**Hand-over after the visit to the rescue divers**

They search harbours, lakes and flooded pits, and want a small tethered underwater vehicle with a camera and a gripper, to find things and bring them up without sending a diver. They would take about 60 a year through their regional stores.

What they need:

- Work at 150 m, in fresh or salt water, often dark and silty; sealed to IP68.
- Move ahead, astern, up, down and sideways, and turn on the spot. Search at 0.5 m/s.
- See from straight up to straight down without tilting the vehicle.
- Grip odd-shaped objects at any angle with 50 N at the tips, and keep hold if power fails. The load is 1.5 kg, weighed in water, held while the tether hauls the vehicle up.
- Lie within 5° of level at rest, and float up by itself if power or control is lost.
- Fit a locker of 900 x 450 x 400 mm, gripper included, and weigh no more than 16 kg.
- Survive being hauled free of a snag with 1,000 N along the vehicle, and lifted over a gunwale with 300 N upward or sideways.

What it must fit: their surface case supplies 300 V DC, 600 W at most, with an earth, an RS-485 pair and a video pair. The tether ends in an eight-pole plug for the standard M16 bulkhead socket. Its pull comes separately, through a 10 mm rope, and must never reach the plug.

The crew must be able to take out the electronics without stripping the vehicle, and to pressure-test whatever is sealed after closing it.

We are a small workshop for underwater equipment. There will be no moulds or dies made for this product, and one fitter with hand tools has to be able to build it.

The designer's answer:

**What 150 m and a snag ask for**

Water presses with 1.5 MPa. At 0.5 m/s a front of 0.37 x 0.28 m drags about 0.5 × 1,000 × 0.5² × 0.10 = 13 N, before the tether. The object weighs 15 N. Distances below run forward from the stern and up from the side plates' lower edge.

1. **Several small dry housings in a flooded frame.** One hull for their 7 litres in all would be about 200 x 220 mm. Water would press on each end with 1.5 × π × 100² = 47 kN, and every repair would open everything. On an 82 mm tube it is 8 kN, and each housing can be tested alone.

2. **Lift high, weight low.** Two 82 mm float tubes, 351 mm long with their caps, lie at 226 mm height. The stern thrusters lie at 83 mm and the electronics at 62 mm. Even as an endless tube, the 3 mm wall buckles only at 2 × 69,000/0.89 × (3/79)³ = 8.5 MPa. A foam block and two trim floats add lift; the foam crushes at 3 MPa, twice the working pressure. Five steel weights level the vehicle.

3. **Plates that a router can make.** Two 12 mm polypropylene (PP) side plates carry cross members of 12, 15 and 25 mm sheet, held by tapping screws into their ends. PP doesn't corrode and is slightly lighter than water. The bulkheads and their caps clamp the float tubes, which tie the frame lengthwise.

4. **The haul goes past the socket.** A flat 5 mm strap of 316 steel runs from the stern to the middle bulkhead, where its T-head bears on the forward face. An eye bolted only to the stern shelf would put all 1,000 N on that shelf's end screws. Lifting bends the strap at its bolts: 300 × 60.5/(35 × 5²/6) = 125 MPa, against a yield of some 200.

**Thrust without a shaft seal**

5. **Four equal thrusters:** two astern, one vertical, one lateral. A lip seal would rub at 1.4 m/s on the 6 mm shaft, in silt and at 15 bar. Instead, two ring magnets turn the propeller through a closed acetal cup. At 4,500 rpm the rated 0.25 N m takes 118 W from a 150 W motor. The coupling slips at 0.75 N m, above the 0.3 N m peak. The wet shaft runs in grooved carbon bushes, whose flanges take thrust both ways. Estimated thrust is 34 N each. A clamp holds some 380 N by friction.

**Seeing up and down**

6. **The camera tilts inside a clear tube across the bow.** A flat window would need the whole housing to tilt, on joints that work in silt. The acrylic tube is 80 mm outside with a 6 mm wall, thinned to 5.5 mm at its seals: 1.5 × 40/5.5 = 11 MPa. Camera and cradle, some 40 g within 10 mm of the axis, need 0.004 N m; the servo is rated at 0.06. Two lamps are fixed to the bow bulkhead and point ahead.

**A gripper beside the electronics**

7. **The arm lies 137 mm to starboard.** On the centre line it would run through the electronics hull, and aft of that hull three thrusters fill the space. The price is an off-centre load.

8. **The wrist rolls endlessly.** An object held 30 mm off axis needs 15 × 0.03 = 0.45 N m, plus seal drag; the gear motor gives 1 N m. A tolerance ring slips at 2.2 N m if the vehicle twists about something fixed. Water pushes the 24 mm spindle inward with 1.5 × π × 12² = 680 N, which a ball bearing takes.

9. **One screw shuts three fingers,** one between two, so that round and flat things both sit. The M6 x 1 screw has a 3.4° lead angle and can't be driven back, so the grip holds without power. At 0.6 N m it pulls an estimated 870 N, of which the seals take 100. Half the rest works each side: 385 × 17/130 = 50 N at the tips wide open, and 63 N shut. A soft stop at each end keeps the screw from jamming. Bare acetal is slick in water, so a 5 mm pad of TPU rubber lines each finger. Two screws hold it, since acetal hardly takes glue.

**300 V in one housing**

10. **The electronics hull drops out downward.** It uses the floats' 82 mm tube size, 180 mm long. Nine keyed sockets sit on one cap. Pull nine plugs, undo two straps, and it comes out shut. The converter and speed controllers sit on an aluminium tray drawn against the tube wall; 60 W at an estimated 0.2 K/W is a 12 K rise. The thrusters together are held to 18 A, or 432 W, so they can't all run flat out at once.

**Bought parts**

Motors, servo, camera, converter, controllers, magnets, seals, bearings, slip ring, sockets, plugs and screws.

**Cables**

- The tether socket's rear is potted in a steel shell, so its 300 V joints stay dry.
- Each thruster, the camera housing, the gripper and the depth probe have their own lead to the hull; the lamps share one. Clips keep the link cable clear of the ducts.
- Plugs that could be swapped have pins arranged so that a wrong fit damages nothing.

**Making 60 a year without moulds**

- PP sheet: routed, with round inside corners; holes in the edges are drilled in a jig.
- Ducts, propellers, bow shoulders, faired clamps and camera mounts: printed in PA12 powder, for their curves and hollows.
- Finger pads: printed in TPU powder, to the fingers' curve.
- Tubular housings: drawn 6061, or cast acrylic for the camera, with seal seats bored in the ends. Each seat widens outside its seal, so the O-ring doesn't scrape over screw holes or threads.
- Strap, brackets, levers and weights: laser-cut 316.
- Cups, nose bush and gripper head: machined acetal. Fingers: routed acetal sheet.

**Assembly**

1. Build floats, thrusters, camera, lamps, hull and gripper on the bench. Pressure-test all but the floats and lamps there; the floats' vent plugs and the lamps' cable seals follow on the frame, and then their tests.
2. Fit the foam block, towing strap and three thrusters to the middle bulkhead; the lateral thruster and hull clamps to the bow bulkhead; weights and socket to the foot plate.
3. Screw these members and the shelf to the port plate, and bolt the strap to the shelf.
4. Slide in the floats; fit their vent plugs, caps and saddles.
5. Add the port shoulder and camera, then the starboard plate with its shoulder and gripper.
6. Strap in the hull, plug in the leads and trim in fresh water, as salt water adds some 3 N of lift.

**Check against the brief**

- 150 m, IP68: to be tested. The magnet cup's 1.5 mm acetal wall carries 1.5 × 23.4/(2 × 1.5) = 12 MPa. For salt water the thrusters, wrist spindle, lamp bodies and the floats' vent plugs, now bare aluminium, must be anodised. Bush wear in silt is still to be tried.
- Locker: met. About 800 x 400 x 345 mm, with the fingers at their widest and the wrist at any angle.
- 16 kg: to be weighed. The first allowance is 12 kg; the displaced water points to about 14.
- Directions of travel: met by the thruster layout.
- 0.5 m/s: to be tested with the tether. The stern thrusters push 63 mm below the centre of drag, so the vehicle should stay within 12° of level only up to a quarter of their thrust, 17 N together. Beyond that it climbs. The 13 N of drag leave 4 N for the tether; if it takes more, the stern thrusters must sit higher.
- View: the camera tilts ±90°, but both lamps point ahead. Straight up and down it is met by daylight only, and missed in the dark. One more lamp must point up and one down, lit in place of the two ahead so that the power doesn't grow; whether the beams meet in between has to be tried. With their brackets the two weigh some 1.2 N in water, out of 2 N of lift, so the trim has to be worked out anew, as have their leads and places clear of the arm's shade. The model below still lacks these lamps, and that holds up its release.
- 50 N grip: to be tested. There is no margin wide open, and pin friction isn't counted: the grip motor needs more than 0.6 N m.
- 1.5 kg while hauled: to be tested. It needs a friction of 15/(2 × 50) = 0.15, so slick objects may slide, even on the fingers' rubber pads, which have to be tried on wet steel and glass. The vehicle can't swim with it: 15 N at 0.49 m is 7.4 N m, and buoyancy rights it with 5.4 at most. It swims with about 0.3 kg, 15° nose down.
- Holding without power: met by the screw, which needs a friction of 0.05; greased bronze on steel has about 0.1.
- Level within 5°, and floating up: to be tested. Estimates are 3° and 2 N of lift, with empty jaws; with the full load in them it sinks, and the tether hauls it up, as the brief has it. If the rope parts then, vehicle and load stay on the bottom. That stays open: the divers must say whether it needs a release.
- 1,000 N haul: to be tested. The strap is safe, with 1,000/(13 × 5) = 15 MPa beside its eye, but the PP bulkhead reaches about 24 MPa if it takes the pull alone, near its yield of some 30. How much floats and shelf relieve it has to be worked out before release, or it must be thickened.
- 300 N lift or side pull: the strap holds by calculation, with some 30 MPa sideways; the frame is to be tested.
- 300 V and the M16 socket: met; its eight pins are rated 600 V and 10 A. The tether's slack beside the rope, which spares the plug, is to be agreed with the buyer. The screws of the socket's bracket are to be tested: pulling the plug with 100 N pries at each with some 460 N.
- 600 W: not shown yet with everything running, even at the thrusters' limit of 18 A. Thrusters, lamps, gripper and electronics take 432 + 16 + 33 + 11 = 492 W, or 547 W ahead of a 90% efficient converter. The tether's 5 ohm add 18 W, which makes 565 W. At 22 A it would be some 680 W. Below 85% efficiency even 18 A is too much, so the converter must be measured.
- Electronics out: met.
- Pressure test after closing: met, with a port in each of the 1 + 1 + 2 + 4 + 1 + 2 = 11 housings. Hull and camera housing have test plugs that can be reached through the side windows, and the floats have vent plugs. Thrusters, arm and lamps would need a pressure tank, so each has an M3 vent screw, in its end cap or the lamp's back. A hex key reaches these through the side windows, from above or from below. Each adds a seal that can leak. The test pump goes out with a nipple for each of the three threads.
- No moulds or dies, one fitter: met by the processes and bench groups above. Whether he manages 60 a year must be timed.

design.py (build123d, millimetres) builds the pieces and their assembly, and ends with product, the parts list, where each made piece names the folder of its shop programs. Its other words: bodies: what moves as one, the first standing still; joins: how the copies of a body hold; joints: a tree, each at 0 in the pose drawn; stops: copies that meet at the end of a range; loops: pins that close a linkage; couples: gears, screws, belts and cables; cables: drawn only; order: each copy with the way it comes from, and how far; show: about six seconds of the product at work; along: threaded on before the wire is fixed; yearly: how many are made in a year; spec: the ratings, loads, sizes and flows of such a product; drives: what moves each axis; tools: tool points with their payload; balances: it walks, flies, swims or balances. Part 1 of 4:

FILE: design.py
"""RB-150: a tethered search ROV for 150 m with four thrusters, a tilting camera and a rolling three-finger gripper. x forward, y to port, z up."""

import functools
import math

from build123d import *


# ---- Shop standards
SHEET, BOARD, SLAB = 12, 15, 25  # polypropylene sheets
EDGE, SMALL_EDGE = 3, 1.5  # radii of the rounded edges
CORNER = 4  # routed inside corners
CLEAR, PILOT, PILOT_DEPTH = 4.5, 3.2, 16  # holes for 4.2 tapping screws
SMALL_CLEAR, SMALL_PILOT = 3.8, 2.7  # holes for 3.5 tapping screws
BIG_CLEAR, BIG_PILOT = 5.2, 3.7  # holes for 4.8 tapping screws
PITCH = {2: 0.4, 2.5: 0.45, 3: 0.5, 4: 0.7, 5: 0.8, 6: 1, 8: 1.25}
CORD, GROOVE, SQUEEZED = 2, 2.7, 1.5  # O-rings: cord, groove width, room left for the cord
RUNNING = 1.7  # room for the cord where it slides: 15% squeeze, for low friction
SLIP, NIP = 0.1, 0.08  # a spigot is this much under its seat; a clamp, drawn shut, under its tube
MOUTH, PAST_HOLE, LEAD_IN = 1.4, 2.2, 2  # a seal bore is this much wider until so far past its screw holes; then a 20 degree cone, so long, leads the ring in
PORT, PORT_PITCH, PORT_DEPTH = 10, 1, 8  # M10 x 1 port of a cable penetrator or test plug
PENETRATOR_LENGTH, FACE_CORD, FACE_GROOVE = 17, 1.5, (13.9, 1.15)  # its face seal: cord, groove's diameter and depth
HEAD_CORD, HEAD_GROOVE = {3: 0.8, 4: 1, 6: 1}, (1.25, 0.75)  # the O-ring under a sealing head, by thread; its groove's width and depth, in cords
SEAL_FLAT = (12, 0.5)  # width and depth of the flat that a sealing head lies on, on a tube

# ---- Side plates
AFLOAT = 36
LENGTH, HEIGHT, INSIDE = 500, 282, 171  # INSIDE: from the centre line to a plate
BOW_R = HEIGHT / 2
BOW = (LENGTH - BOW_R - 1, BOW_R)
RAKE = 26  # the stern edge's foot stands this far forward
STERN_WINDOW = [(43, 249, 10), (64.5, 36.5, 10), (154, 57, 10), (149.5, 105.5, 7), (90, 114.5, 8), (85, 170, 6), (142, 173, 7), (135, 249, 10)]
MID_WINDOW = [(203.5, 249, 12), (222.5, 56, 10), (343, 39, 12), (342, 249, 10)]
BOW_WINDOW_R, BOW_WINDOW_X, BOW_BAR, BOW_WINDOW_CORNER = 103, 378.5, 45, 10
ROW_PITCH, ROW_COUNT, ROW_HOLE = 22.5, 15, 2.5  # pilot holes for accessories
TOP_ROW = [(20 + k * ROW_PITCH, 267) for k in range(ROW_COUNT)]
LOW_ROW = [(52 + k * ROW_PITCH, 13) for k in range(ROW_COUNT)]

# ---- Floats
TUBE_D, TUBE_BORE, TUBE_SEAT = 82, 76, 77
FLOAT_Y, FLOAT_Z, FLOAT_X, FLOAT_LENGTH = 107, 226, 16, 351
FLOAT_FLANGE, FLOAT_RIM, FLOAT_DISH, SPANNER_HOLES = 2, 3.5, 1, 40
FLOAT_THREAD, FLOAT_THREADED, FLOAT_RING, FLOAT_CAP, FLOAT_POCKET, FLOAT_FLOOR = 80, (4, 9.5), 16, 21, 68, 6  # the caps screw in, M80 x 1
VENTS, VENT_ANGLE = (291, 311), 114  # two plugs in each float, from its stern end and from its top toward the centre line
VENT_M, VENT_PITCH, VENT_STEM, VENT_HEAD = 6, 0.75, 5, (10, 11)  # the head's flats and height
VENT_SCREW, VENT_WAY, CAP_VENT, LAMP_VENT = 8, 2, 12, 9  # M3 vent screws of thrusters, arm and lamps: length, the hole behind them, and their distance from the axis
BLOCK_X, BLOCK_HALF, BLOCK_Z, BLOCK_LIP, BLOCK_TOUCH = 61, 85, 197, 12, 150  # BLOCK_TOUCH: the angle at which the slope under the lip meets the tube
BLOCK_SCREWS, BLOCK_INSERT = [(-30, 236), (30, 236)], (10, 20)

# ---- Cross members
DECK = 275  # top of saddles, caps and shoulders
SADDLE_X, SADDLE_Y = 15, 132
SADDLE_SCREWS = [(23, 249), (SADDLE_X + SLAB / 2, 198)]
SHELF_X, SHELF_WIDTH, SHELF_Z = 11, 40, 171
SHELF_SCREWS = [(20, SHELF_Z + SHEET / 2), (39, SHELF_Z + SHEET / 2)]
FOOT_X, FOOT_NOTCH, FOOT_END, FOOT_Z = 37, 85, 152, LOW_ROW[0][1] - SHEET / 2
FOOT_WING, FOOT_THROAT = 136, 100
FOOT_WINDOW = ((103, 140), (-48, 100))
MID_X, MID_Z, MID_SCREWS = 159.5, 138, (165,)
BULKHEAD_X, BULKHEAD_Z, BULKHEAD_SCREWS = 352, 123, (134, 190)
CREST, CREST_HALF, SPLIT = 254, 49, 1  # the bulkheads' raised middle; gap under a tube cap
CAP_LEDGE, CAP_SLOPE, CAP_SCREW_Y, CAP_SCREW_Z = 258, (69, 80), 60, TOP_ROW[0][1]
SHOULDER_X, SHOULDER_Y, SHOULDER_R, SHOULDER_WALL = BULKHEAD_X + BOARD, 85, DECK - BOW_R, 2.5
SHOULDER_SCREWS = [(BOW[0] + 122 * math.cos(math.radians(a)), BOW[1] + 122 * math.sin(math.radians(a))) for a in (14, 40, 66)]
CAMERA_WAY, CAMERA_WAY_D = (-128, 164), 20  # the camera's lead passes the bow bulkhead here and the shoulder, plug and all
EYE_SHEET, EYE_TOP, EYE_X, EYE_RING, EYE_HOLE, EYE_NECK = 5, SHELF_Z + SHEET - SLAB, -17, 30, 17, 20
EYE_WIDTH, EYE_HEAD, EYE_SLOT = 46, (12, 70), (50, 5.4)  # at its bolts and in the bulkhead; its head's length and width; the bulkhead's slot
RIB_X, SHELF_RIB, EYE_SUNK = 35, (24, 240), (10.5, 9)  # the rib under the shelf, and the counterbores over it
EYE_BOLTS = [(RIB_X, y) for y in (-12, 12)]
SOCKET_Z, SOCKET_SHEET, SOCKET_SCREWS = 65, 3, (-24, -8, 8, 24)
SOCKET_M, SOCKET_PITCH, SOCKET_STEM, SOCKET_WELL, SOCKET_NUT = 16, 1.5, 24, (11, 10), 8  # the well holds the solder cups: diameter, and its floor from the flange
SHELL_D, SHELL_FROM, SHELL_THREAD, SHELL_TO = 20, SOCKET_SHEET + SOCKET_NUT, SOCKET_STEM + 3, 52
PROBE_AT, PROBE_SLOPE, PROBE_SCREWS = (40, 29, 199), 50, [(34, 43), (46, 43)]

# ---- Trim: floats in the shoulders carry the bow, and steel in the stern levels the vehicle, 2 N light
WEIGHT, WEIGHT_AT, WEIGHT_BOLTS, STACKED = (60, 48, 8), (110, 144), 20, 5
TRIM_FLOAT, LEAD_CHANNEL = (11.5, 71.5), (22, 42)  # from and to across the shoulder; width and depth

# ---- Clamps
CLAMP_WALL, SLIT, EAR, EAR_LENGTH, PINCH = 8, 7, 10, 13, 6.5  # PINCH: from the ring to the bolt
SLEEVE_D, FIN, PYLON_FOOT = 53, 10, (56, 12)  # the vertical and the lateral thruster stand on faired pylons
SLEEVE_EARS, SLEEVE_SLIT, SLEEVE_BOLT = 16, 3, 32  # across both ears; the bolt from the axis
THRUSTER_FEET = [(x, z) for x in (-22, 22) for z in (6, SLAB - 6)]
HANGER_HALF, HANGER_HOLES = 20, [(x, y) for x in (-11, 11) for y in (64, 82)]
HULL_CLAMP_Y, HULL_FEET = (25, 120), (133, 164)
ARM_FEET, ARM_CLAMPS = 21, (360, 493)

# ---- Thruster: z runs from the duct's mouth to the motor
DUCT_D, DUCT_BORE, DUCT_LENGTH, STRUTS = 78, 73, 52, 3
CAN_D, CAN_BORE, CAN_SEAT, CAN_FROM, CAN_TO = 46, 40, 41, 62, 180
SKIRT_D, SKIRT_TO, NOSE_FROM, CUP_FROM = 51, 72, 35, 59
NOSE_SCREW, CAN_SCREW, NOSE_SCREWS, CAN_SCREWS = 67, CAN_TO - 4, (0, 120, 240), (0, 180)
CUP_RING, CUP_SPIGOT, CUP_D, CUP_BORE, CUP_FLOOR, CUP_SOCKET, CUP_TIP = 72, 77, 26.4, 23.4, 100, 108, 111.5
MAGNET_FROM, MAGNET_LENGTH, WET_MAGNET, DRY_MAGNET = 79, 15, (10.1, 20), (27.4, 34)
JACKET_D, JACKET_FLOOR, JACKET_LID = 22, 1, 2  # the steel round the wet magnet
SHAFT_D, SHAFT_BODY, SHAFT_FROM, SHAFT_THREAD, SHAFT_RELIEF, BUSH_SEAT, NOSE_BUSH = 6, 10, 7, 15.5, 17.5, 10, 42
BUSH_LENGTH, THRUST_FACE, WATER_WAY, FLUSH_AT = 8, (15, 1.5), 3, 75  # THRUST_FACE: diameter and thickness of flange and washer
BELL_D, BELL_WAIST, BELL_STEP, BELL_FLOOR, BELL_TO, BELL_SCREW = 38, 34, 100, 113, 124, 120
END_PLAY = 0.3  # of the shaft, at each bush
SHOULDERS = (NOSE_BUSH + 2 * THRUST_FACE[1] + END_PLAY, CUP_FLOOR - 2 * THRUST_FACE[1] - END_PLAY)
MOTOR_D, MOTOR_LENGTH, MOTOR_SHAFT, MOTOR_CROSS, MOTOR_FROM = 35, 36, 5, (25, 19), 125  # a 3536 outrunner, with four M3 on a cross
MOTOR_TO, MOTOR_PILOT = MOTOR_FROM + MOTOR_LENGTH, 1.5  # its base stands so deep in the cap
END_SPIGOT, END_RING, END_FACE, LEAD_POCKET, LEAD_WAY = MOTOR_TO + 5, MOTOR_TO + 7, CAN_TO + 2, 17, 8  # the motor's leads pass under its base
HUB_D, HUB_FROM, HUB_TO, DRIVE_PIN, DRIVE_PIN_LENGTH = 14, 15, 33, 32, 10
BLADES, BLADE_PITCH = 3, 55
BLADE = [(5, 12, 3), (12, 18, 2.6), (20, 24, 2.2), (27, 24, 1.9), (32, 17, 1.6), (35, 6, 1.3)]  # radius, chord, thickness
STERN_X, STERN_Y, STERN_Z = 50, 86, 83
VERTICAL_X, VERTICAL_Z = 224, 264
TALL_CLAMP, SHORT_CLAMP = 64, VERTICAL_X - MID_X - BOARD
LATERAL_Y, LATERAL_Z = 80, 152
GRIP_AT, LATERAL_GRIP_AT, STERN_GRIP_AT = SKIRT_TO, 115, MID_X - BOARD - STERN_X  # where a clamp begins on the can

# ---- Electronics hull: z runs from the sockets to port
HULL_AT, HULL_LENGTH, HULL_FLANGE, HULL_SPIGOT = (335, -14, 62), 180, 5, 24
HULL_SCREW, HULL_RINGS, HULL_SCREWS = 9.5, (14, 19), (30, 150, 270)
PORT_FLOOR, BLIND_FLOOR = 13, 9
PORT_POCKET, BLIND_POCKET = (70, PORT_FLOOR), (64, BLIND_FLOOR)
PORT_CIRCLE, TEST_PORT, ANODE = 28.5, (20, 8), (25, 10)  # 19.5 from port to port takes a socket spanner; the test plug lies behind the middle window
PORT_ANGLES = {name: 10 + 40 * k for k, name in enumerate(("link", "vertical", "port", "lateral", "starboard", "lamps", "camera", "gripper", "depth"))}
COUPLING_M, COUPLING, PLUG_D, PLUG_POTTED, PLUG_TIP = 12, (7, 14), 15, 20, 30  # a plug's ring nut runs on M12 x 1, from and to; the plug passes the camera lead's holes
PRY, CAMERA_PRY = 2, 4  # a pry slot's height; its depth in the camera's caps
TRAY_RISE, TRAY_FROM, TRAY_TO, TRAY_WIDTH = 20.5, 20, 122, 61  # the tray's x runs from the cap's rim, its z down from its flat face, which lies so far over the axis
TRAY_HIGH, TRAY_SCREWS, TRAY_SEAT = TUBE_BORE / 2 - TRAY_RISE, (46, 96), (6.5, 3)  # the counterbores of the converter's screws: diameter, and the metal left
TIE_SHEET, TIE_X, TIE_FOOT, TIE_FLANGE, TIE_WIDTH = 2, PORT_FLOOR - HULL_SPIGOT, 41, 17, 24  # the bracket that ties the tray to the cap
TIE_HOLE_X, TIE_HOLE_Z, TIE_SCREWS = 25, 11, (-6, 6)
EARTH_AT, BOND_AT, BLIND_EARTH_AT, LUG_THICK, BOND_BARREL = (25, -17), (16.5, -6), (0, -8), 0.75, (5.5, 13)  # the angled lug's barrel: off its screw, and its height
LEAK_AT, LEAK_PROBE = (0, -31), (5, 5, 16)
CONVERTER_X, CONVERTER, CONVERTER_BOSS, PIN_LENGTH, PIN_PLAY = 60, (57.9, 61, 12.7), 1, 5, 0.3
CONVERTER_HOLES = [(x, y) for x in (-24.15, 24.15) for y in (-25.4, 25.4)]  # half-brick pattern: 48.3 along its 57.9 side, 50.8 along its 61
CONVERTER_PINS = [*[(-24.15, y, 1) for y in (-17.78, -7.62, 7.62, 17.78)],  # half-brick pins and their diameters: +In, On/Off, Case, -In
                  *[(24.15, y, d) for y, d in ((17.78, 2), (7.62, 1), (0, 1), (-7.62, 1), (-17.78, 2))]]  # -Out, -Sense, Trim, +Sense, +Out
POWER_POSTS = [*CONVERTER_HOLES, (46, -31), (46, 31)]
POSTS = [(CONVERTER_X + x, y) for x, y in POWER_POSTS]
POST, PCB_FROM, PCB_WIDTH, PCB_THICK, PCB_CORNER = 15, 31, 70, 1.6, 3
CONTROLLER_X, CONTROLLER_Y, CONTROLLER, TERMINALS = 106.5, (-21, -7, 7, 21), (27, 13, 6), (7, 9)
RESISTOR_Z, RESISTOR = -7.5, (21, 16, 5)  # on the tray's end face
PLUGS = {"link": -27, "depth": -15, "gripper": -3, "camera": 12, "lamps": 26}  # side-entry sockets along the control board's free end
TOP_PLUGS = {"supply": (104, -19), "controllers": (104, -2), "leak": (37, 0)}
POWER_BOARD, INLET_Y, BRANCH_Y, FEED_Y, BRAKE_PADS = (-50, 56), -20, (-13.8, -4.6, 4.6, 13.8), 23, (51, -23.5)  # from and to, about the converter's middle

# ---- Camera housing: z runs from the starboard cap's outer face to port
CAMERA_AT, CAMERA_HALF, WINDOW_D, WINDOW_BORE, WINDOW_SEAT = (430, 188), 92, 80, 68, 69
CAMERA_FLANGE, CAMERA_SPIGOT, CAMERA_FLOOR, CAMERA_POCKET, CAMERA_RINGS = 12, 26, 8, 62, (15, 20.5)
CAMERA_PORT, YOKE_LEGS, SERVO_Z, CHEEK_Z = 18, 21, 31, 117
CHANNEL_ENDS = [(BULKHEAD_X, CAMERA_WAY[1]), (CAMERA_AT[0] + CAMERA_PORT, CAMERA_AT[1])]
CAMERA_TEST = (CAMERA_AT[0] - CAMERA_PORT, CAMERA_AT[1])
SERVO_EARS, HORN_Z, HORN_HOLES, CAMERA_HOLES = (-19.2, 8.6), 46, 8, 14

# ---- Lamps: z runs forward from the body's back
LAMP_D, LAMP_FLANGE, LAMP_SEAT, LAMP_THREAD, LAMP_FACE, LAMP_LENGTH = 33, 6, 27, 26, 21, 38
LAMP_STEM, LAMP_RING, LAMP_SCREWS = (11, 18), 8, [(-6, -8), (6, -8)]
LAMP_GROOVE = (30, 4.5)  # between the flange and the lens: its diameter, and where it begins
LAMP_WAY, LAMP_RELIEF, LENS_THREAD, LENS_FLOOR = 6.5, (13.5, 15.5), (14, 23), 29
LAMP_RISE, BRACKET_SHEET, BRACKET_WIDTH, BRACKET_FOOT, BRACKET_HOLES = 27, 3, 26, 36, (14.5, 28.5)
TOP_LAMP_Y, LOW_LAMP_Y, BRACKET_SCREWS = -36, -116, (-7, 7)

# ---- Gripper: z runs forward from the tail, x toward the single finger
ARM_AT, DROOP, ROLL = (274, -137, 49), 2.5, -15  # ROLL: how the tube is turned in its clamps
ARM_D, ARM_BORE, ARM_SEAT, ARM_FROM, ARM_TO = 39, 34, 34.5, 5, 314
GRIPPER_PLATE, GRIPPER_PLATE_Z, GRIPPER_SLOT = (198, 503), 5, (235, 328, 24, 54)
GRIPPER_SCREWS = [(209.5, 66), *LOW_ROW[-2:], (439, 56)]
TAIL_SCREW, TAIL_RINGS, TAIL_SPIGOT, ARM_SCREWS = 9.5, (14, 18.5), 22.5, (0, 120, 240)
CAGE_D, CAGE_WINDOW, WINDOW_FROM, ROLL_FACE, ROLL_WALL, TAIL_TO = 33.5, (27, 3), 23.5, 100, 104.5, 133  # the window's width and corner radius
SCREW_ROOM, WIRE_GROOVE, GROMMET = 22.2, (4, 14.4), 3.5  # the groove's width, and its floor from the axis
ROLL_BEARING, SLIP_RING = (10, 26, 8), (12.7, 33, 17.4)  # bore, outside and length of a 6000 bearing and of the slip ring
BEARING_AT, SLIP_RING_AT = TAIL_TO - ROLL_BEARING[2], TAIL_TO + 0.5
ROLL_MOTOR = dict(d=22, gear=28, can=32, boss=12, shaft=6, out=12, flat=8, pcd=17, m=2.5, deep=4)
GRIP_MOTOR = dict(d=28, gear=33, can=38, boss=16, shaft=6, out=16, flat=12, pcd=22, m=3, deep=5)
BARREL_D, BARREL_BORE, BARREL_SEAT, BARREL_FROM, BARREL_FLOOR, BARREL_TO = 33.2, 28.6, 29.4, 152.5, 156.5, 280
BARREL_WIRE, BARREL_WINDOW, GRIP_FACE, BARREL_SCREW = 9.3, (16, 3), 242, 273  # the window's size and corner radius
CLUTCH_FROM, CLUTCH_NOSE, CLUTCH_D, CLUTCH_FLOOR, CLUTCH_RING = ROLL_WALL + 0.5, 11, 16, 113, (11.5, 10)  # the tolerance ring's outside and length
JOURNAL_FROM = CLUTCH_FLOOR + 0.5
SPINDLE_FROM, SPINDLE_D, SPINDLE_STEP, SPINDLE_TO, SPINDLE_RINGS = 246, 24, 286, 340, (290, 296)
SCREW_HUB, SCREW_SET, THRUST_AT, SCREW_TO, SCREW_M = 15, 253, 262, 292, 6
DRIVE_SLOT, HUB_FLOOR, SCREW_JOURNAL, SCREW_RELIEF, ROD_WAY = (5.8, 3.5), 259, 8, (267.5, 270), 12.5
ROD_D, ROD_BORE, ROD_NOSE, ROD_THREAD, ROD_RINGS, ROD_SEAL = 12, 12.2, 10.5, 25, (320, 325), (20, 5)  # the seal bore is wider than the bush, which alone guides the rod
STROKE = (-8.7, 1.5)  # of the push rod, from shut to wide open
THRUST_TO, BUFFER, COLLAR, ROD_BUSH = THRUST_AT + 5, 2, (13.8, 2), (14, 25)  # the collar stops on the buffer and on the bush, which give, so that the screw can't jam
ROD_FROM = THRUST_TO + BUFFER - STROKE[0]
ROD_BUSH_AT = ROD_FROM + COLLAR[1] + STROKE[1]
BUSH_D, BUSH_TO, BUSH_RINGS, BUSH_SCREW, WRIST_PLAY = 43, 320, (291, 297), 308, 0.4
HEAD_D, HEAD_SCREW, FLARE_FROM, FLARE_TO, FLARE_D, HEAD_FACE = 46, 327, 335, 354, 62, 343
SEAM_AT, SEAM, CHEEK, GUIDE = 333, (1, 0.6), 8, 6.15  # the seam's width and depth; how far the cheeks reach past the axis, and their slot for the cross pin
PIVOT_Z, PIVOT_OFF, PIN_D, LUG_R, OPEN = 359, 17, 6, 6, 27
FINGER_THICK, FINGER_EDGE, LEVER_SHEET, LEVER_WIDTH, FINGER_BOLTS = 11, 1.5, 2, 13, (16, 30, 44)
FINGER_ROOT, FINGER_KNEE, FINGER_TIP = (7.5, -9, 10), (84, -2, 9.5), (130, 29.5)  # along, outer and inner edge
PAD_THICK, PAD_ENDS, PAD_AT, PAD_SEAT = 5, (0.6, 0.94), (0.7, 0.7), (4.8, 2)  # ends and screws, as shares of the inner face's straight and curved parts; the counterbores' diameter, and what is left under the heads
SIDE_PLAY, CLIP_GROOVE, CLIP_THICK, PIN_END = 0.2, 4, 0.7, 1.5
PAIR_Y = HEAD_D / 2 + SIDE_PLAY  # outer face of each lower finger
FORK = PAIR_Y - FINGER_THICK + SIDE_PLAY  # inner face of each lower lug
SHORT_SPAN, LONG_SPAN = FINGER_THICK + 2 * LEVER_SHEET + SIDE_PLAY, 2 * (PAIR_Y + LEVER_SHEET) + SIDE_PLAY

# ---- Cable clips: where the screw goes in
CLIP_REACH, CLIP_HIGH = 11, 2.6
MID_CLIP, BULKHEAD_CLIPS, FOOT_CLIPS = (-56, 150), [(-4, 222), (-4, 150)], [(130, -58), (130, -92)]

UP, DOWN = (0, 0, 1), (0, 0, -1)
BASE = (Align.CENTER, Align.CENTER, Align.MIN)


# ---- Features


def polar(radius, degrees, z=0):
    return (radius * math.cos(math.radians(degrees)), radius * math.sin(math.radians(degrees)), z)


def rod(d, start, end, at=(0, 0), mode=Mode.ADD):
    """A cylinder along z."""
    with Locations((*at, start)):
        Cylinder(d / 2, end - start, align=BASE, mode=mode)


def block(x, y, z, mode=Mode.ADD):
    """A box between three pairs of limits."""
    with Locations((min(x), min(y), min(z))):
        Box(*(abs(b - a) for a, b in (x, y, z)), align=(Align.MIN,) * 3, mode=mode)


def drill(at, along, d, depth):
    with Locations(Plane(at, z_dir=along)):
        Cylinder(d / 2, depth, align=BASE, mode=Mode.SUBTRACT)


def tap(at, along, m, screw):
    """A blind thread for a screw that enters so far."""
    drill(at, along, m, screw + 1.5 * PITCH[m])
    drill(at, along, m - PITCH[m], screw + 3.2 * PITCH[m])


def vent(at, along, depth):
    """The thread of a vent screw, and the way on into the housing."""
    tap(at, along, 3, VENT_SCREW)
    drill(at, along, VENT_WAY, depth)


def radial(d, z, angles):
    """Mouth and direction of holes round a cylinder."""
    return [(polar(d / 2, a, z), polar(-1, a)) for a in angles]


def countersink(at, along, m, depth, sunk=0):
    drill(at, along, m + 0.4, depth)
    with Locations(Plane(at, z_dir=along)):
        Cone(1.12 * m + sunk, m / 2, 0.62 * m + sunk, align=BASE, mode=Mode.SUBTRACT)


def turn(*corners, mode=Mode.ADD):
    """Revolves an outline of (diameter, z) about z. A third value chamfers the corner: one size, or (across, along)."""
    points = []
    for k, (d, z, *edge) in enumerate(corners):
        across, along = (0, 0) if not edge else edge[0] if isinstance(edge[0], tuple) else edge * 2
        for other in (corners[k - 1], corners[(k + 1) % len(corners)]) if edge else (None,):
            step = Vector((other[0] - d) / 2, other[1] - z).normalized() if other else Vector()
            points.append((d / 2 + step.X * across, z + step.Y * along))
    with BuildSketch(Plane.XZ) as section:
        Polygon(*points, align=None)
    revolve(section.sketch, Axis.Z, mode=mode)


def ring_grooves(seat, *starts, room=SQUEEZED):
    """O-ring grooves in a spigot that enters a bore of that size."""
    root = seat - 2 * room
    for z in starts:
        turn((root, z), (seat + 0.1, z), (seat + 0.1, z + GROOVE), (root, z + GROOVE), mode=Mode.SUBTRACT)


def seal_mouth(seat, end, inward, hole):
    """Corners of a bore from a tube's end to its seal seat."""
    wide = seat + MOUTH
    cone = hole + inward * PAST_HOLE if hole else end
    return [*[(wide, end, 0.3)] * bool(hole), (wide, cone), (seat, cone + inward * LEAD_IN)]


def pressure_tube(outer, bore, seat, ends, shoulders, holes=(None, None)):
    """A tube with a seal seat in each end, up to the shoulders."""
    (start, end), (first, last) = ends, shoulders
    turn((outer, start, 0.3), (outer, end, 0.3), *seal_mouth(seat, end, -1, holes[1]), (seat, last), (bore, last), (bore, first), (seat, first), *seal_mouth(seat, start, 1, holes[0])[::-1])


def spigot_root(seat, flange, inward, hole):
    """Corners of a spigot from its flange on: it fills the tube's mouth under the screws."""
    wide, cone = seat + MOUTH - 2 * SLIP, hole + inward * (PAST_HOLE - SLIP)
    return [(wide, flange), (wide, cone), (seat - SLIP, cone + inward * LEAD_IN)]


def screw_seats(seat, z, angles):
    """Mouth and direction of the holes in a spigot's root."""
    return radial(seat + MOUTH - 2 * SLIP, z, angles)


def pry_slots(floor, flange):
    """Two slots between a flange and its tube's end, for a flat blade."""
    for side in (1, -1):
        block((side * floor, side * TUBE_D), (-TUBE_D, TUBE_D), (flange - PRY, flange), Mode.SUBTRACT)


def seal_flats(hole, *places):
    """Flats across an 82 tube, toward +y, each with a hole through the wall."""
    (wide, deep), r = SEAL_FLAT, TUBE_D / 2
    for z in places:
        block((-r, r), (r - deep, TUBE_D), (z - wide / 2, z + wide / 2), Mode.SUBTRACT)
        drill((0, r, z), (0, -1, 0), hole, 5)


def round_off(sketch, radius, *points):
    fillet([sketch.vertices().sort_by_distance((*p, 0))[0] for p in points], radius)


def outline(*corners):
    """A face through (x, y) corners; a third value rounds the corner."""
    with BuildSketch() as face:
        Polygon(*[c[:2] for c in corners], align=None)
        for x, y, r in (c for c in corners if len(c) > 2):
            round_off(face, r, (x, y))
    return face.sketch


def both(corners):
    """The corners of one side, followed by their mirror images in x."""
    return [*corners, *((-x, *rest) for x, *rest in corners[::-1])]


def rims(part):
    """The edges of the top and bottom faces."""
    levels = part.edges().filter_by(Plane.XY).group_by(Axis.Z)
    return levels[0] + levels[-1]


def through(d, points):
    with Locations(*[tuple(p[:2]) for p in points]):
        Hole(d / 2)


def end_pilots(heights, thick):
    """Pilots in both ends of a cross member, whose x runs across the vehicle."""
    for side in (1, -1):
        for y in heights:
            drill((side * INSIDE, y, thick / 2), (-side, 0, 0), PILOT, PILOT_DEPTH)


def angle_section(thick, length, height, width):
    """A strip bent up at x = 0, with an inner radius of one thickness."""
    side = outline((0, 0, 2 * thick), (length, 0), (length, thick), (thick, thick, thick), (thick, height), (0, height))
    extrude(Plane.XZ * side, width / 2, both=True)


# ---- Frame

PLATE_SCREWS = [*SADDLE_SCREWS, *SHELF_SCREWS, *LOW_ROW[:4], *[(MID_X + BOARD / 2, z) for z in (*MID_SCREWS, CAP_SCREW_Z)],
                *[(BULKHEAD_X + BOARD / 2, z) for z in (*BULKHEAD_SCREWS, CAP_SCREW_Z)], *SHOULDER_SCREWS]


def make_side_plate():
    with BuildPart() as plate:
        with BuildSketch() as side:
            add(outline((0, HEIGHT, 13), (RAKE, 0, 21), (BOW[0], 0), (BOW[0], HEIGHT)))
            with Locations(BOW):
                Circle(BOW_R)
            add(outline(*STERN_WINDOW), mode=Mode.SUBTRACT)
            add(outline(*MID_WINDOW), mode=Mode.SUBTRACT)
            with BuildSketch(mode=Mode.SUBTRACT) as bow_windows:
                with Locations(BOW):
                    Circle(BOW_WINDOW_R)
                    Rectangle(HEIGHT, BOW_BAR, mode=Mode.SUBTRACT)
                Rectangle(2 * BOW_WINDOW_X, 2 * HEIGHT, mode=Mode.SUBTRACT)
                fillet(bow_windows.vertices(), BOW_WINDOW_CORNER)
        extrude(side.sketch, SHEET)
        fillet(rims(plate), EDGE)
        through(CLEAR, PLATE_SCREWS + GRIPPER_SCREWS)  # the gripper goes on either plate
        through(ROW_HOLE, TOP_ROW + LOW_ROW[4:-2])
    return plate.part


def make_stern_saddle():
    with BuildPart() as saddle:
        with BuildSketch() as face:
            add(outline((SADDLE_Y, SHELF_Z + SHEET), (INSIDE, SHELF_Z + SHEET), (INSIDE, DECK), (SADDLE_Y, DECK, 5)))
            with Locations((FLOAT_Y, FLOAT_Z)):
                Circle(TUBE_D / 2 + SLIP, mode=Mode.SUBTRACT)
        extrude(face.sketch, SLAB)
        fillet(rims(saddle), SMALL_EDGE)
        for z, depth in {(z, d) for x, z in SADDLE_SCREWS for d in (x - SADDLE_X, SLAB - x + SADDLE_X)}:  # drilled for either side
            drill((INSIDE, z, depth), (-1, 0, 0), PILOT, PILOT_DEPTH)
    return saddle.part


def shelf_rib():
    with BuildSketch() as face, Locations((RIB_X, 0)):
        SlotOverall(*SHELF_RIB[::-1], rotation=90)
    return face.sketch


def make_stern_shelf():
    """Its rib lies on the towing eye, and takes 460 N when the eye is lifted with 300."""
    with BuildPart() as shelf:
        block((SHELF_X, SHELF_X + SHELF_WIDTH), (-INSIDE, INSIDE), (0, SHEET))
        fillet(shelf.edges().filter_by(Axis.Y), EDGE)
        extrude(shelf_rib(), SHEET - SLAB)
        through(SMALL_PILOT, PROBE_SCREWS)
        through(5.5, EYE_BOLTS)
        for at in EYE_BOLTS:
            drill((*at, SHEET), DOWN, *EYE_SUNK)
        for side in (1, -1):
            for x, _ in SHELF_SCREWS:
                drill((x, side * INSIDE, SHEET / 2), (0, -side, 0), PILOT, PILOT_DEPTH)
    return shelf.part


def make_towing_eye():
    """A flat strap, so the haul runs straight to its head, which bears on the middle bulkhead's forward face. It is widened under the shelf, where a lift bends it most: 125 MPa at 300 N."""
    neck, half, face, (long, wide) = EYE_NECK / 2, EYE_WIDTH / 2, MID_X + BOARD, EYE_HEAD
    side = [(EYE_X, neck), (8, neck, 30), (RIB_X - 3, half, 10), (RIB_X + 8, half, 30), (110, neck, 60), (MID_X - 24, neck, 20), (MID_X - 3, half, 6), (face, half), (face, wide / 2, 1), (face + long, wide / 2, 5)]
    throat = EYE_X + math.sqrt((EYE_RING / 2)**2 - neck**2)
    with BuildPart() as eye:
        with BuildSketch() as strap:
            add(outline(*[(x, -y, *r) for x, y, *r in side], *side[::-1]))
            with Locations((EYE_X, 0)):
                Circle(EYE_RING / 2)
            round_off(strap, 6, (throat, neck), (throat, -neck))
        extrude(strap.sketch, EYE_SHEET)
        through(EYE_HOLE, [(EYE_X, 0)])
        through(5.5, EYE_BOLTS)
    return eye.part


WEIGHT_HOLES = [(WEIGHT_AT[0] + side * WEIGHT_BOLTS / 2, WEIGHT_AT[1]) for side in (1, -1)]
STACK_TOP = FOOT_Z + SHEET + STACKED * WEIGHT[2]


def make_foot_plate():
    half = [(FOOT_END, INSIDE), (FOOT_X, INSIDE), (FOOT_X, FOOT_WING, 10), (FOOT_NOTCH, FOOT_THROAT, 10)]
    with BuildPart() as foot:
        extrude(outline(*half, *[(x, -y, *r) for x, y, *r in half[::-1]]), SHEET)
        fillet([e for e in rims(foot) if abs(e.center().Y) < INSIDE - 1], EDGE)
        (aft, fore), (right, left) = FOOT_WINDOW
        extrude(outline((aft, right, 10), (fore, right, 10), (fore, left, 10), (aft, left, 10)), SHEET, mode=Mode.SUBTRACT)
        through(5.5, WEIGHT_HOLES)
        through(SMALL_PILOT, FOOT_CLIPS)
        for side in (1, -1):
            for x, _ in LOW_ROW[:4]:
                drill((x, side * INSIDE, SHEET / 2), (0, -side, 0), PILOT, PILOT_DEPTH)
        for y in SOCKET_SCREWS:
            drill((FOOT_NOTCH, y, SHEET / 2), (1, 0, 0), SMALL_PILOT, PILOT_DEPTH)
    return foot.part


def bulkhead(bottom, screws):
    """The plate that both bulkheads start from: two tube seats and a raised middle."""
    ledge = FLOAT_Z - SPLIT / 2
    with BuildSketch() as face:
        add(outline(*both([(INSIDE, bottom), (INSIDE, ledge), (CREST_HALF, ledge, CORNER), (CREST_HALF, CREST, 2)])))
        with Locations((FLOAT_Y, FLOAT_Z), (-FLOAT_Y, FLOAT_Z)):
            Circle((TUBE_D - NIP) / 2, mode=Mode.SUBTRACT)
    extrude(face.sketch, BOARD)
    end_pilots(screws, BOARD)
    for side in (1, -1):
        drill((side * CAP_SCREW_Y, ledge, BOARD / 2), (0, -1, 0), BIG_PILOT, 20)


STERN_FEET = [(side * STERN_Y + x, STERN_Z + y) for side in (1, -1) for x, y in HANGER_HOLES]
VERTICAL_FEET = [(x, VERTICAL_Z - GRIP_AT - z) for x, z in THRUSTER_FEET]
LATERAL_FEET = [(LATERAL_Y - LATERAL_GRIP_AT - z, LATERAL_Z + x) for x, z in THRUSTER_FEET]
HULL_HOLES = [(y + BOARD / 2, z) for y in HULL_CLAMP_Y for z in HULL_FEET]


def make_mid_bulkhead():
    with BuildPart() as mid:
        bulkhead(MID_Z, MID_SCREWS)
        through(CLEAR, VERTICAL_FEET)
        through(PILOT, STERN_FEET)
        through(5.5, BLOCK_SCREWS)
        through(SMALL_PILOT, [MID_CLIP])
        with BuildSketch(), Locations((0, EYE_TOP - EYE_SHEET / 2)):
            SlotOverall(*EYE_SLOT)
        extrude(amount=BOARD, mode=Mode.SUBTRACT)
    return mid.part


def make_bow_bulkhead():
    with BuildPart() as bow:
        bulkhead(BULKHEAD_Z, BULKHEAD_SCREWS)
        through(CLEAR, LATERAL_FEET + HULL_HOLES)
        through(CAMERA_WAY_D, [CAMERA_WAY])
        through(SMALL_PILOT, BULKHEAD_CLIPS)
        for y in BRACKET_SCREWS:
            drill((TOP_LAMP_Y + y, CREST, BOARD / 2), (0, -1, 0), SMALL_PILOT, PILOT_DEPTH)
            drill((LOW_LAMP_Y + y, BULKHEAD_Z, BOARD / 2), (0, 1, 0), SMALL_PILOT, PILOT_DEPTH)
    return bow.part


def make_tube_cap():
    low, inner = FLOAT_Z + SPLIT / 2, CREST_HALF + 1
    with BuildPart() as cap:
        with BuildSketch() as face:
            add(outline((inner, low, CORNER), (INSIDE, low), (INSIDE, DECK), (CAP_SLOPE[1], DECK, 6), (CAP_SLOPE[0], CAP_LEDGE, CORNER), (inner, CAP_LEDGE, 2)))
            with Locations((FLOAT_Y, FLOAT_Z)):
                Circle((TUBE_D - NIP) / 2, mode=Mode.SUBTRACT)
        extrude(face.sketch, BOARD)
        fillet(rims(cap), SMALL_EDGE)
        drill((CAP_SCREW_Y, CAP_LEDGE, BOARD / 2), (0, -1, 0), BIG_CLEAR, CAP_LEDGE - low)
        drill((INSIDE, CAP_SCREW_Z, BOARD / 2), (-1, 0, 0), PILOT, PILOT_DEPTH)
    return cap.part


def quadrant(radius, start, bottom):
    """The shoulder's side view, between two straight edges and the bow's arc."""
    with BuildSketch() as face:
        with Locations(BOW):
            Circle(radius)
        with Locations((start, bottom)):
            Rectangle(HEIGHT, HEIGHT, align=Align.MIN, mode=Mode.INTERSECT)
    return face.sketch


def shoulder(ahead):
    """A flooded shell, open toward the bulkhead; z runs from its inboard face to the side plate. ahead: 1 if the camera cap's port lies forward of its axis."""
    wide, wall, socket = INSIDE - SHOULDER_Y, SHOULDER_WALL, CAMERA_HALF - SHOULDER_Y
    with BuildPart() as shell:
        extrude(quadrant(SHOULDER_R, SHOULDER_X, BOW[1]), wide)
        fillet(shell.edges().filter_by(GeomType.CIRCLE).sort_by(Axis.Z)[0], 4)
        extrude(Plane.XY.offset(wall) * quadrant(SHOULDER_R - wall, SHOULDER_X - 1, BOW[1] + wall), wide - 2 * wall, mode=Mode.SUBTRACT)
        rod(WINDOW_D + 2 * wall + 1, wall, TRIM_FLOAT[0] - 0.3, CAMERA_AT)
        rod(WINDOW_D + 0.5, 0, socket, CAMERA_AT, Mode.SUBTRACT)
        rod(5.6, socket - 3.5, socket, (CAMERA_AT[0] - ahead * CAMERA_PORT, CAMERA_AT[1]))  # peg that clocks the camera cap
        rod(CAMERA_WAY_D, socket, TRIM_FLOAT[0], (CAMERA_AT[0] + ahead * CAMERA_PORT, CAMERA_AT[1]), Mode.SUBTRACT)
        for at in SHOULDER_SCREWS:
            rod(12, TRIM_FLOAT[1] + 0.3, wide - wall, at)
            drill((*at, wide), DOWN, PILOT, PILOT_DEPTH)
        for x in (SHOULDER_X + 25, SHOULDER_X + 95):
            drill((x, BOW[1], wide / 2), (0, 1, 0), 12, wall)  # drains
    return shell.part


def make_starboard_shoulder():
    return shoulder(1)


def make_port_shoulder():
    with BuildPart() as shell:
        add(mirror(shoulder(-1), Plane.XY, mode=Mode.PRIVATE))
        drill((*CAMERA_TEST, SHOULDER_Y - INSIDE), UP, CAMERA_WAY_D, SHOULDER_WALL)  # the camera's test plug is reached here, through the bow window
    return shell.part


def make_trim_float():
    """Slides into either shoulder: to starboard the camera's lead lies in its channel, to port the test plug behind its hole."""
    (start, end), (wide, deep), gap = TRIM_FLOAT, LEAD_CHANNEL, SHOULDER_WALL + 0.3
    with BuildPart() as foam:
        extrude(Plane.XY.offset(start) * quadrant(SHOULDER_R - gap, SHOULDER_X + 0.3, BOW[1] + gap), end - start)
        with BuildSketch(Plane.XY.offset(start)):
            mouth, port = map(Vector, CHANNEL_ENDS)
            SlotCenterPoint((mouth + port) / 2, port, wide)
        extrude(amount=deep, mode=Mode.SUBTRACT)
        rod(CAMERA_WAY_D, start, end, CAMERA_TEST, Mode.SUBTRACT)
    return foam.part


def make_float_tube():
    core, threaded, seat = FLOAT_THREAD - 1, FLOAT_THREADED[1] + 1.5, FLOAT_CAP + 0.5
    cone = threaded + 1.5
    end = [(TUBE_D, FLOAT_FLANGE, 0.3), (FLOAT_THREAD, FLOAT_FLANGE), (FLOAT_THREAD, threaded), (core, threaded), (core, cone), (TUBE_SEAT, cone + 3), (TUBE_SEAT, seat), (TUBE_BORE, seat)]
    with BuildPart() as tube:
        turn(*end[::-1], *[(d, FLOAT_LENGTH - z, *edge) for d, z, *edge in end])
        seal_flats(VENT_M, *VENTS)
    return tube.part


def make_float_cap():
    """Screwed in with a pin spanner; its flange takes the water's 7 kN to the tube's end face."""
    outer, dish, relief, (start, end), spigot = TUBE_D - 2 * SLIP, TUBE_D - 2 * FLOAT_RIM, FLOAT_THREAD - 1.6, FLOAT_THREADED, TUBE_SEAT - SLIP
    with BuildPart() as cap:
        turn((0, FLOAT_DISH), (dish, FLOAT_DISH), (dish, 0, 0.3), (outer, 0, 0.5), (outer, FLOAT_FLANGE), (relief, FLOAT_FLANGE), (relief, start), (FLOAT_THREAD, start), (FLOAT_THREAD, end, 0.7),
             (spigot, end), (spigot, FLOAT_CAP, 0.5), (FLOAT_POCKET, FLOAT_CAP, 0.5), (FLOAT_POCKET, FLOAT_FLOOR, 1), (0, FLOAT_FLOOR))
        ring_grooves(TUBE_SEAT, FLOAT_RING)
        for side in (1, -1):
            drill((0, side * SPANNER_HOLES / 2, FLOAT_DISH), UP, 3, 2.5)
    return cap.part


def make_float_block():
    """Keyed between the float tubes, with a lip over each; z runs forward from its stern face."""
    long, seat, lip = MID_X - BLOCK_X, TUBE_D / 2 + 0.2, HEIGHT - BLOCK_LIP
    touch = Vector(FLOAT_Y, FLOAT_Z) + polar(seat, BLOCK_TOUCH)
    with BuildPart() as foam:
        with BuildSketch() as face:
            add(outline(*both([(BLOCK_HALF, BLOCK_Z), (BLOCK_HALF, FLOAT_Z), (touch.X, touch.Y), (BLOCK_HALF, lip), (BLOCK_HALF, HEIGHT)])))
            with Locations((FLOAT_Y, FLOAT_Z), (-FLOAT_Y, FLOAT_Z)):
                Circle(seat, mode=Mode.SUBTRACT)
        extrude(face.sketch, long)
        fillet(foam.edges().group_by(Axis.Y)[-1], EDGE)
        for at in BLOCK_SCREWS:
            drill((*at, long), DOWN, BLOCK_INSERT[0] + 0.2, BLOCK_INSERT[1])
    return foam.part


def make_socket_bracket():
    with BuildPart() as bracket:
        with BuildSketch() as face:
            add(outline(*both([(32, FOOT_Z - 1, 3), (32, FOOT_Z + SHEET + 4, 6), (18, SOCKET_Z + 18, 16)])))
        extrude(face.sketch, SOCKET_SHEET)
        through(SOCKET_M + 0.3, [(0, SOCKET_Z)])  # M16 bulkhead socket
        through(SMALL_CLEAR, [(y, FOOT_Z + SHEET / 2) for y in SOCKET_SCREWS])
    return bracket.part


def make_back_shell():
    """Screws onto the socket's stem and is filled with resin, so that the 300 V joints lie dry; z runs from the socket's flange."""
    core = SOCKET_M - SOCKET_PITCH
    with BuildPart() as shell:
        turn((SOCKET_M, SHELL_FROM), (SHELL_D, SHELL_FROM, 0.5), (SHELL_D, SHELL_TO, 1), (core, SHELL_TO), (core, SHELL_THREAD), (SOCKET_M, SHELL_THREAD))
    return shell.part


def make_trim_weight():
    with BuildPart() as weight:
        with BuildSketch():
            RectangleRounded(*WEIGHT[:2], 5)
        extrude(amount=WEIGHT[2])
        through(6, [(side * WEIGHT_BOLTS / 2, 0) for side in (1, -1)])
    return weight.part


PROBE_WAY = (0, math.cos(math.radians(PROBE_SLOPE)), math.sin(math.radians(PROBE_SLOPE)))


def make_probe_holder():
    top, (x, y, _) = SHELF_Z + SHEET, PROBE_AT
    with BuildPart() as holder:
        block((x - 10, x + 10), (y - 4, PROBE_SCREWS[0][1] + 5), (top, top + 3))
        fillet(holder.edges().filter_by(Axis.Z), 3)
        block((x - 4, x + 4), (y - 3, y + 4), (top, top + 12))
        with Locations(Plane(PROBE_AT, z_dir=PROBE_WAY)):
            Cylinder(6, 11, align=(Align.CENTER, Align.CENTER, Align.MAX))
        drill(PROBE_AT, Vector(PROBE_WAY) * -1, 7.2, 12)
        with Locations(Plane(PROBE_AT, x_dir=(1, 0, 0), z_dir=PROBE_WAY)):
            Box(7, 4.4, 12, align=(Align.MIN, Align.CENTER, Align.MAX), mode=Mode.SUBTRACT)  # the lead goes in sideways, for its plug can't pass the bore
        for at in PROBE_SCREWS:
            drill((*at, top), UP, SMALL_CLEAR, 3)
    return holder.part


# ---- Clamps


def clamp(bore, body, thick, slit_at):
    """A slit ring on a body, with two ears toward slit_at degrees for its pinch bolt."""
    ring, lug = bore / 2 + CLAMP_WALL, SLIT / 2 + EAR
    with BuildSketch() as face:
        Circle(ring)
        add(body)
        add(outline((0, -lug), (ring + EAR_LENGTH, -lug, 2), (ring + EAR_LENGTH, lug, 2), (0, lug)).rotate(Axis.Z, slit_at))
        roots = [Vector(math.sqrt(ring**2 - lug**2), side * lug).rotate(Axis.Z, slit_at) for side in (1, -1)]
        round_off(face, CORNER, *[(p.X, p.Y) for p in roots])
        Circle((bore - NIP) / 2, mode=Mode.SUBTRACT)
        add(outline((0, -SLIT / 2), (2 * ring, -SLIT / 2), (2 * ring, SLIT / 2), (0, SLIT / 2)).rotate(Axis.Z, slit_at), mode=Mode.SUBTRACT)
    extrude(face.sketch, thick)
    bolt = pinch(bore, thick, slit_at)
    drill(bolt.position, bolt.z_axis.direction * -1, CLEAR, 2 * lug)


def pinch(bore, thick, slit_at):
    """Where the washer under a pinch bolt's head lies."""
    return Rot(0, 0, slit_at) * Location(Plane((bore / 2 + CLAMP_WALL + PINCH, SLIT / 2 + EAR, thick / 2), x_dir=(1, 0, 0), z_dir=(0, 1, 0)))


SLEEVE_PINCH = Location(Plane((SLEEVE_EARS / 2, SLEEVE_BOLT, SLAB / 2), x_dir=(0, 1, 0), z_dir=(1, 0, 0)))


def thruster_clamp(height):
    """A thin slit sleeve in the lee of the duct's nose, on a faired fin; its foot lies outside the jet."""
    (wide, thick), nose, bore, middle = PYLON_FOOT, SKIRT_D - 1, CAN_D - NIP, (0, SLAB / 2)
    with BuildPart() as pylon:
        block((-wide / 2, wide / 2), (-height, thick - height), (0, SLAB))
        fillet(pylon.edges().filter_by(Axis.Y), EDGE)
        with BuildSketch(Plane.XZ) as fin, Locations(middle):
            Ellipse(FIN / 2, SLAB / 2 - 0.5)
        extrude(fin.sketch, height - thick)
        with BuildSketch(Plane.XZ) as ears, Locations(middle):
            SlotOverall(SLAB - 1, SLEEVE_EARS, rotation=90)
        extrude(ears.sketch, -SLEEVE_BOLT - 6)
        turn((0, 0), (nose, 0), (SLEEVE_D, 6), (SLEEVE_D, SLAB - 6), (nose, SLAB), (0, SLAB))
        turn((0, 0), (bore + 1, 0), (bore, 0.5), (bore, SLAB - 0.5), (bore + 1, SLAB), (0, SLAB), mode=Mode.SUBTRACT)
        block((-SLEEVE_SLIT / 2, SLEEVE_SLIT / 2), (0, CAN_D), (0, SLAB), Mode.SUBTRACT)
        drill(SLEEVE_PINCH.position, (-1, 0, 0), CLEAR, SLEEVE_EARS)
        for x, z in THRUSTER_FEET:
            drill((x, -height, z), (0, 1, 0), PILOT, thick)
    return pylon.part


def make_tall_clamp():
    return thruster_clamp(TALL_CLAMP)


def make_short_clamp():
    return thruster_clamp(SHORT_CLAMP)


def blend(part, bore, *xs):
    """Rounds the corners where a clamp's arm leaves its ring."""
    for x in xs:
        fillet(part.edges().filter_by(Axis.Z).sort_by_distance((x, math.sqrt((bore / 2 + CLAMP_WALL)**2 - x**2), BOARD / 2))[0], CORNER)


def make_stern_hanger():
    """Laps onto the middle bulkhead's aft face."""
    with BuildPart() as hanger:
        clamp(CAN_D, outline(*both([(HANGER_HALF, 0), (HANGER_HALF, HANGER_HOLES[-1][1] + 9, 6)])), BOARD, 0)
        blend(hanger, CAN_D, HANGER_HALF, -HANGER_HALF)
        through(CLEAR, HANGER_HOLES)
    return hanger.part

def half_clamp(*body):
    """One half of a clamp round the hull, with an ear at each end."""
    ring, lug = TUBE_D / 2 + CLAMP_WALL, SLIT / 2 + EAR
    with BuildSketch() as face:
        Circle(ring)
        Rectangle(2 * (ring + EAR_LENGTH), 2 * lug)
        for more in body:
            add(more)
        round_off(face, CORNER, *[(side * math.sqrt(ring**2 - lug**2), lug) for side in (1, -1)])
        round_off(face, 2, *[(side * (ring + EAR_LENGTH), lug) for side in (1, -1)])
        Circle((TUBE_D - NIP) / 2, mode=Mode.SUBTRACT)
        with Locations((0, SLIT / 2)):
            Rectangle(4 * ring, 2 * ring, align=(Align.CENTER, Align.MAX), mode=Mode.SUBTRACT)
    extrude(face.sketch, BOARD)
    for side in (1, -1):
        drill((side * (ring + PINCH), lug, BOARD / 2), (0, -1, 0), CLEAR, EAR)


def make_hull_clamp():
    """Hangs on the bow bulkhead's aft face; x points aft."""
    face, top = HULL_AT[0] - BULKHEAD_X, HULL_FEET[-1] + 9 - HULL_AT[2]
    with BuildPart() as hanger:
        half_clamp(outline((face, 0), (face + 20, 0), (face + 20, top, 6), (face, top)))
        blend(hanger, TUBE_D, face, face + 20)
        for z in HULL_FEET:
            drill((face, z - HULL_AT[2], BOARD / 2), (1, 0, 0), PILOT, PILOT_DEPTH)
    return hanger.part


def make_hull_strap():
    """Comes off from below, and the hull swings down clear of the side plate."""
    with BuildPart() as strap:
        half_clamp()
    return strap.part


ARM_STAND = INSIDE - SHEET + ARM_AT[1]


def make_arm_clamp():
    ring = ARM_D / 2 + CLAMP_WALL
    with BuildPart() as saddle:
        clamp(ARM_D, outline(*both([(ring, -ARM_STAND), (ring, 0)])), BOARD, 90)
        block((-ring, ring), (-ring - 1, -ARM_STAND), (0, BOARD), Mode.SUBTRACT)
        for side in (1, -1):
            drill((side * ARM_FEET, -ARM_STAND, BOARD / 2), (0, 1, 0), PILOT, 13)
    return saddle.part


# ---- Thruster


def make_duct():
    """Nozzle, struts and the nose that carries the outer bush."""
    with BuildPart() as duct:
        turn((DUCT_BORE, 0), (DUCT_D, 0), (DUCT_D, DUCT_LENGTH), (DUCT_BORE, DUCT_LENGTH))
        fillet(duct.edges().filter_by(GeomType.CIRCLE).group_by(Axis.Z)[-1], 1.1)
        strut = outline((5, NOSE_FROM + 1), (DUCT_BORE / 2 + 1, NOSE_FROM + 1), (DUCT_BORE / 2 + 1, DUCT_LENGTH - 3), (SKIRT_D / 2 - 3, CUP_FROM - 3), (5, CUP_FROM - 3))
        for k in range(STRUTS):
            extrude(Rot(0, 0, 60 + k * 360 / STRUTS) * (Plane.XZ * strut), 1.5, both=True)
        with BuildSketch(Plane.XZ) as nose:
            with BuildLine():
                Polyline((HUB_D / 2, NOSE_FROM), (0, NOSE_FROM), (0, SKIRT_TO), (SKIRT_D / 2, SKIRT_TO), (SKIRT_D / 2, CUP_FROM))
                RadiusArc((SKIRT_D / 2, CUP_FROM), (HUB_D / 2, NOSE_FROM), 90)
            make_face()
        revolve(nose.sketch, Axis.Z)
        turn((0, NOSE_FROM), (BUSH_SEAT, NOSE_FROM), (BUSH_SEAT, NOSE_BUSH), (THRUST_FACE[0] + 2, NOSE_BUSH), (CAN_BORE, CUP_FROM), (CAN_D + 0.3, CUP_FROM), (CAN_D + 0.3, SKIRT_TO - 0.6),
             (CAN_D + 1.5, SKIRT_TO), (0, SKIRT_TO), mode=Mode.SUBTRACT)
        for at, along in radial(SKIRT_D, NOSE_SCREW, NOSE_SCREWS):
            drill(at, along, 3.4, 4)
        for at, along in radial(SKIRT_D, DUCT_LENGTH, NOSE_SCREWS):
            drill(at, along, 4, 14)  # lets water in to the bushes
    return duct.part


@functools.cache
def make_right_propeller():
    with BuildPart() as screw:
        turn((0, HUB_FROM), (HUB_D - 3, HUB_FROM), (HUB_D, HUB_FROM + 3), (HUB_D, HUB_TO), (0, HUB_TO))
        sections = []
        for r, chord, thick in BLADE:
            slope = math.atan(BLADE_PITCH / (2 * math.pi * r))
            with BuildSketch(Plane((r, 0, (HUB_FROM + HUB_TO) / 2), x_dir=(0, math.cos(slope), math.sin(slope)), z_dir=(1, 0, 0)), mode=Mode.PRIVATE) as section:
                SlotOverall(chord, thick)
            sections.append(section.sketch.face())
        blade = loft(sections, mode=Mode.PRIVATE)
        with PolarLocations(0, BLADES):
            add(blade)
        rod(SHAFT_D + 0.2, HUB_FROM, HUB_TO, mode=Mode.SUBTRACT)
        block((-DRIVE_PIN_LENGTH / 2 - 0.3, DRIVE_PIN_LENGTH / 2 + 0.3), (-1.15, 1.15), (DRIVE_PIN - 1, HUB_TO), Mode.SUBTRACT)  # pocket that keeps the drive pin in
    return screw.part


def make_left_propeller():
    with BuildPart() as screw:
        add(mirror(make_right_propeller(), Plane.XZ, mode=Mode.PRIVATE))
    return screw.part


def make_propeller_shaft():
    """The grooves of the inner bush pump water along its hollow end and out past the magnet, which cools and rinses the cup."""
    d, body, relief, tip = SHAFT_D - 0.04, SHAFT_BODY, SHAFT_RELIEF, CUP_SOCKET - 1.5
    start, end = SHOULDERS
    with BuildPart() as shaft:
        turn((0, SHAFT_FROM), (5, SHAFT_FROM, 0.6), (5, SHAFT_THREAD), (3.8, SHAFT_THREAD), (3.8, relief), (5, relief), (d, relief + 0.5), (d, start), (body, start, 0.3), (body, end, 0.3), (d, end),
             (d, tip, 0.5), (WATER_WAY, tip), (WATER_WAY, FLUSH_AT - 1.5), (0, FLUSH_AT - 1.5))
        drill((d / 2, 0, DRIVE_PIN), (-1, 0, 0), 2.1, d)  # the pin slides in, and the propeller keeps it
        drill((body / 2, 0, FLUSH_AT), (-1, 0, 0), 2.5, body)
    return shaft.part


def make_magnet_jacket():
    """With its lid it shuts the wet magnet in, bedded in epoxy; it turns with the field, so it carries no eddy current."""
    start, end, seat = MAGNET_FROM - JACKET_FLOOR, MAGNET_FROM + MAGNET_LENGTH + JACKET_LID, WET_MAGNET[1] + 0.1
    with BuildPart() as jacket:
        turn((WET_MAGNET[0], start), (JACKET_D, start, 0.3), (JACKET_D, end, 0.2), (seat, end, 0.3), (seat, MAGNET_FROM), (WET_MAGNET[0], MAGNET_FROM))
    return jacket.part


def make_magnet_lid():
    with BuildPart() as lid:
        rod(WET_MAGNET[1] - 0.1, 0, JACKET_LID)
        through(SHAFT_BODY + 0.2, [(0, 0)])
    return lid.part


def make_barrier_cup():
    d, tip = CAN_SEAT - SLIP, BUSH_SEAT + 6
    with BuildPart() as cup:
        turn((CUP_BORE, CUP_FROM, 0.5), (CAN_D, CUP_FROM, 0.4), (CAN_D, CAN_FROM), *spigot_root(CAN_SEAT, CAN_FROM, 1, NOSE_SCREW), (d, CUP_SPIGOT, 0.5), (CUP_D, CUP_SPIGOT), (CUP_D, CUP_FLOOR + 4, 1),
             (tip, CUP_FLOOR + 4), (tip, CUP_TIP, 1), (0, CUP_TIP), (0, CUP_SOCKET), (BUSH_SEAT, CUP_SOCKET), (BUSH_SEAT, CUP_FLOOR), (CUP_BORE, CUP_FLOOR))
        ring_grooves(CAN_SEAT, CUP_RING)
        for at, along in screw_seats(CAN_SEAT, NOSE_SCREW, NOSE_SCREWS):
            drill(at, along, 3, d / 2)  # both ends of the thread lie in the water
    return cup.part


def make_motor_can():
    with BuildPart() as can:
        pressure_tube(CAN_D, CAN_BORE, CAN_SEAT, (CAN_FROM, CAN_TO), (CUP_SPIGOT + 1, END_SPIGOT - 1), (NOSE_SCREW, CAN_SCREW))
        for at, along in radial(CAN_D, NOSE_SCREW, NOSE_SCREWS) + radial(CAN_D, CAN_SCREW, CAN_SCREWS):
            drill(at, along, 3.2, 4)
    return can.part


def bolt_circle(pcd, z=0):
    return [polar(pcd / 2, 45 + 90 * k, z) for k in range(4)]


def motor_holes(z):
    """The wide pair of the motor's cross is the first and the third."""
    return [polar(MOTOR_CROSS[k % 2] / 2, 45 + 90 * k, z) for k in range(4)]


@functools.cache
def motor_cap_blank():
    d, boss, seat, rim = CAN_SEAT - SLIP, MOTOR_D + 2, MOTOR_D - 1 + SLIP, MOTOR_TO - MOTOR_PILOT
    with BuildPart() as cap:
        turn((PORT, END_FACE), (CAN_D, END_FACE, 0.6), (CAN_D, CAN_TO), *spigot_root(CAN_SEAT, CAN_TO, -1, CAN_SCREW), (d, END_SPIGOT, 0.5), (boss, END_SPIGOT), (boss, rim, 0.3),
             (seat, rim, 0.3), (seat, MOTOR_TO), (LEAD_POCKET, MOTOR_TO), (LEAD_POCKET, END_SPIGOT), (PORT, END_SPIGOT))
        ring_grooves(CAN_SEAT, END_RING)
    return cap.part


def make_motor_cap():
    """The motor is centred in a hollow boss and held by the wide pair of its threads, for the narrow pair lies under the penetrator; its three leads run through the slot to the port."""
    with BuildPart() as cap:
        add(motor_cap_blank())
        block((0, CAN_D), (-LEAD_WAY / 2, LEAD_WAY / 2), (MOTOR_TO - MOTOR_PILOT, END_SPIGOT), Mode.SUBTRACT)
        for at in motor_holes(END_FACE)[::2]:
            drill(at, DOWN, 3.2, END_FACE - MOTOR_TO)
        vent((CAP_VENT, 0, END_FACE), DOWN, END_FACE - END_SPIGOT + 0.5)  # opens into the leads' slot
        for at, along in screw_seats(CAN_SEAT, CAN_SCREW, CAN_SCREWS):
            tap(at, along, 3, 4.1)
    return cap.part


def make_magnet_bell():
    """Of steel, to close the magnet's field: stray flux would make the can an eddy brake."""
    mouth, seat = MAGNET_FROM - 1, DRY_MAGNET[1] + 0.06
    with BuildPart() as bell:
        turn((seat, mouth, 0.4), (BELL_D, mouth, 0.3), (BELL_D, BELL_STEP), (BELL_WAIST, BELL_STEP + 2), (BELL_WAIST, BELL_FLOOR + 2, 0.8), (14, BELL_FLOOR + 2), (14, BELL_TO, 0.5),
             (MOTOR_SHAFT + 0.02, BELL_TO), (MOTOR_SHAFT + 0.02, BELL_FLOOR), (31, BELL_FLOOR), (31, MAGNET_FROM + MAGNET_LENGTH), (seat, MAGNET_FROM + MAGNET_LENGTH))
        drill(*radial(14, BELL_SCREW, [0])[0], 3, 7)
    return bell.part
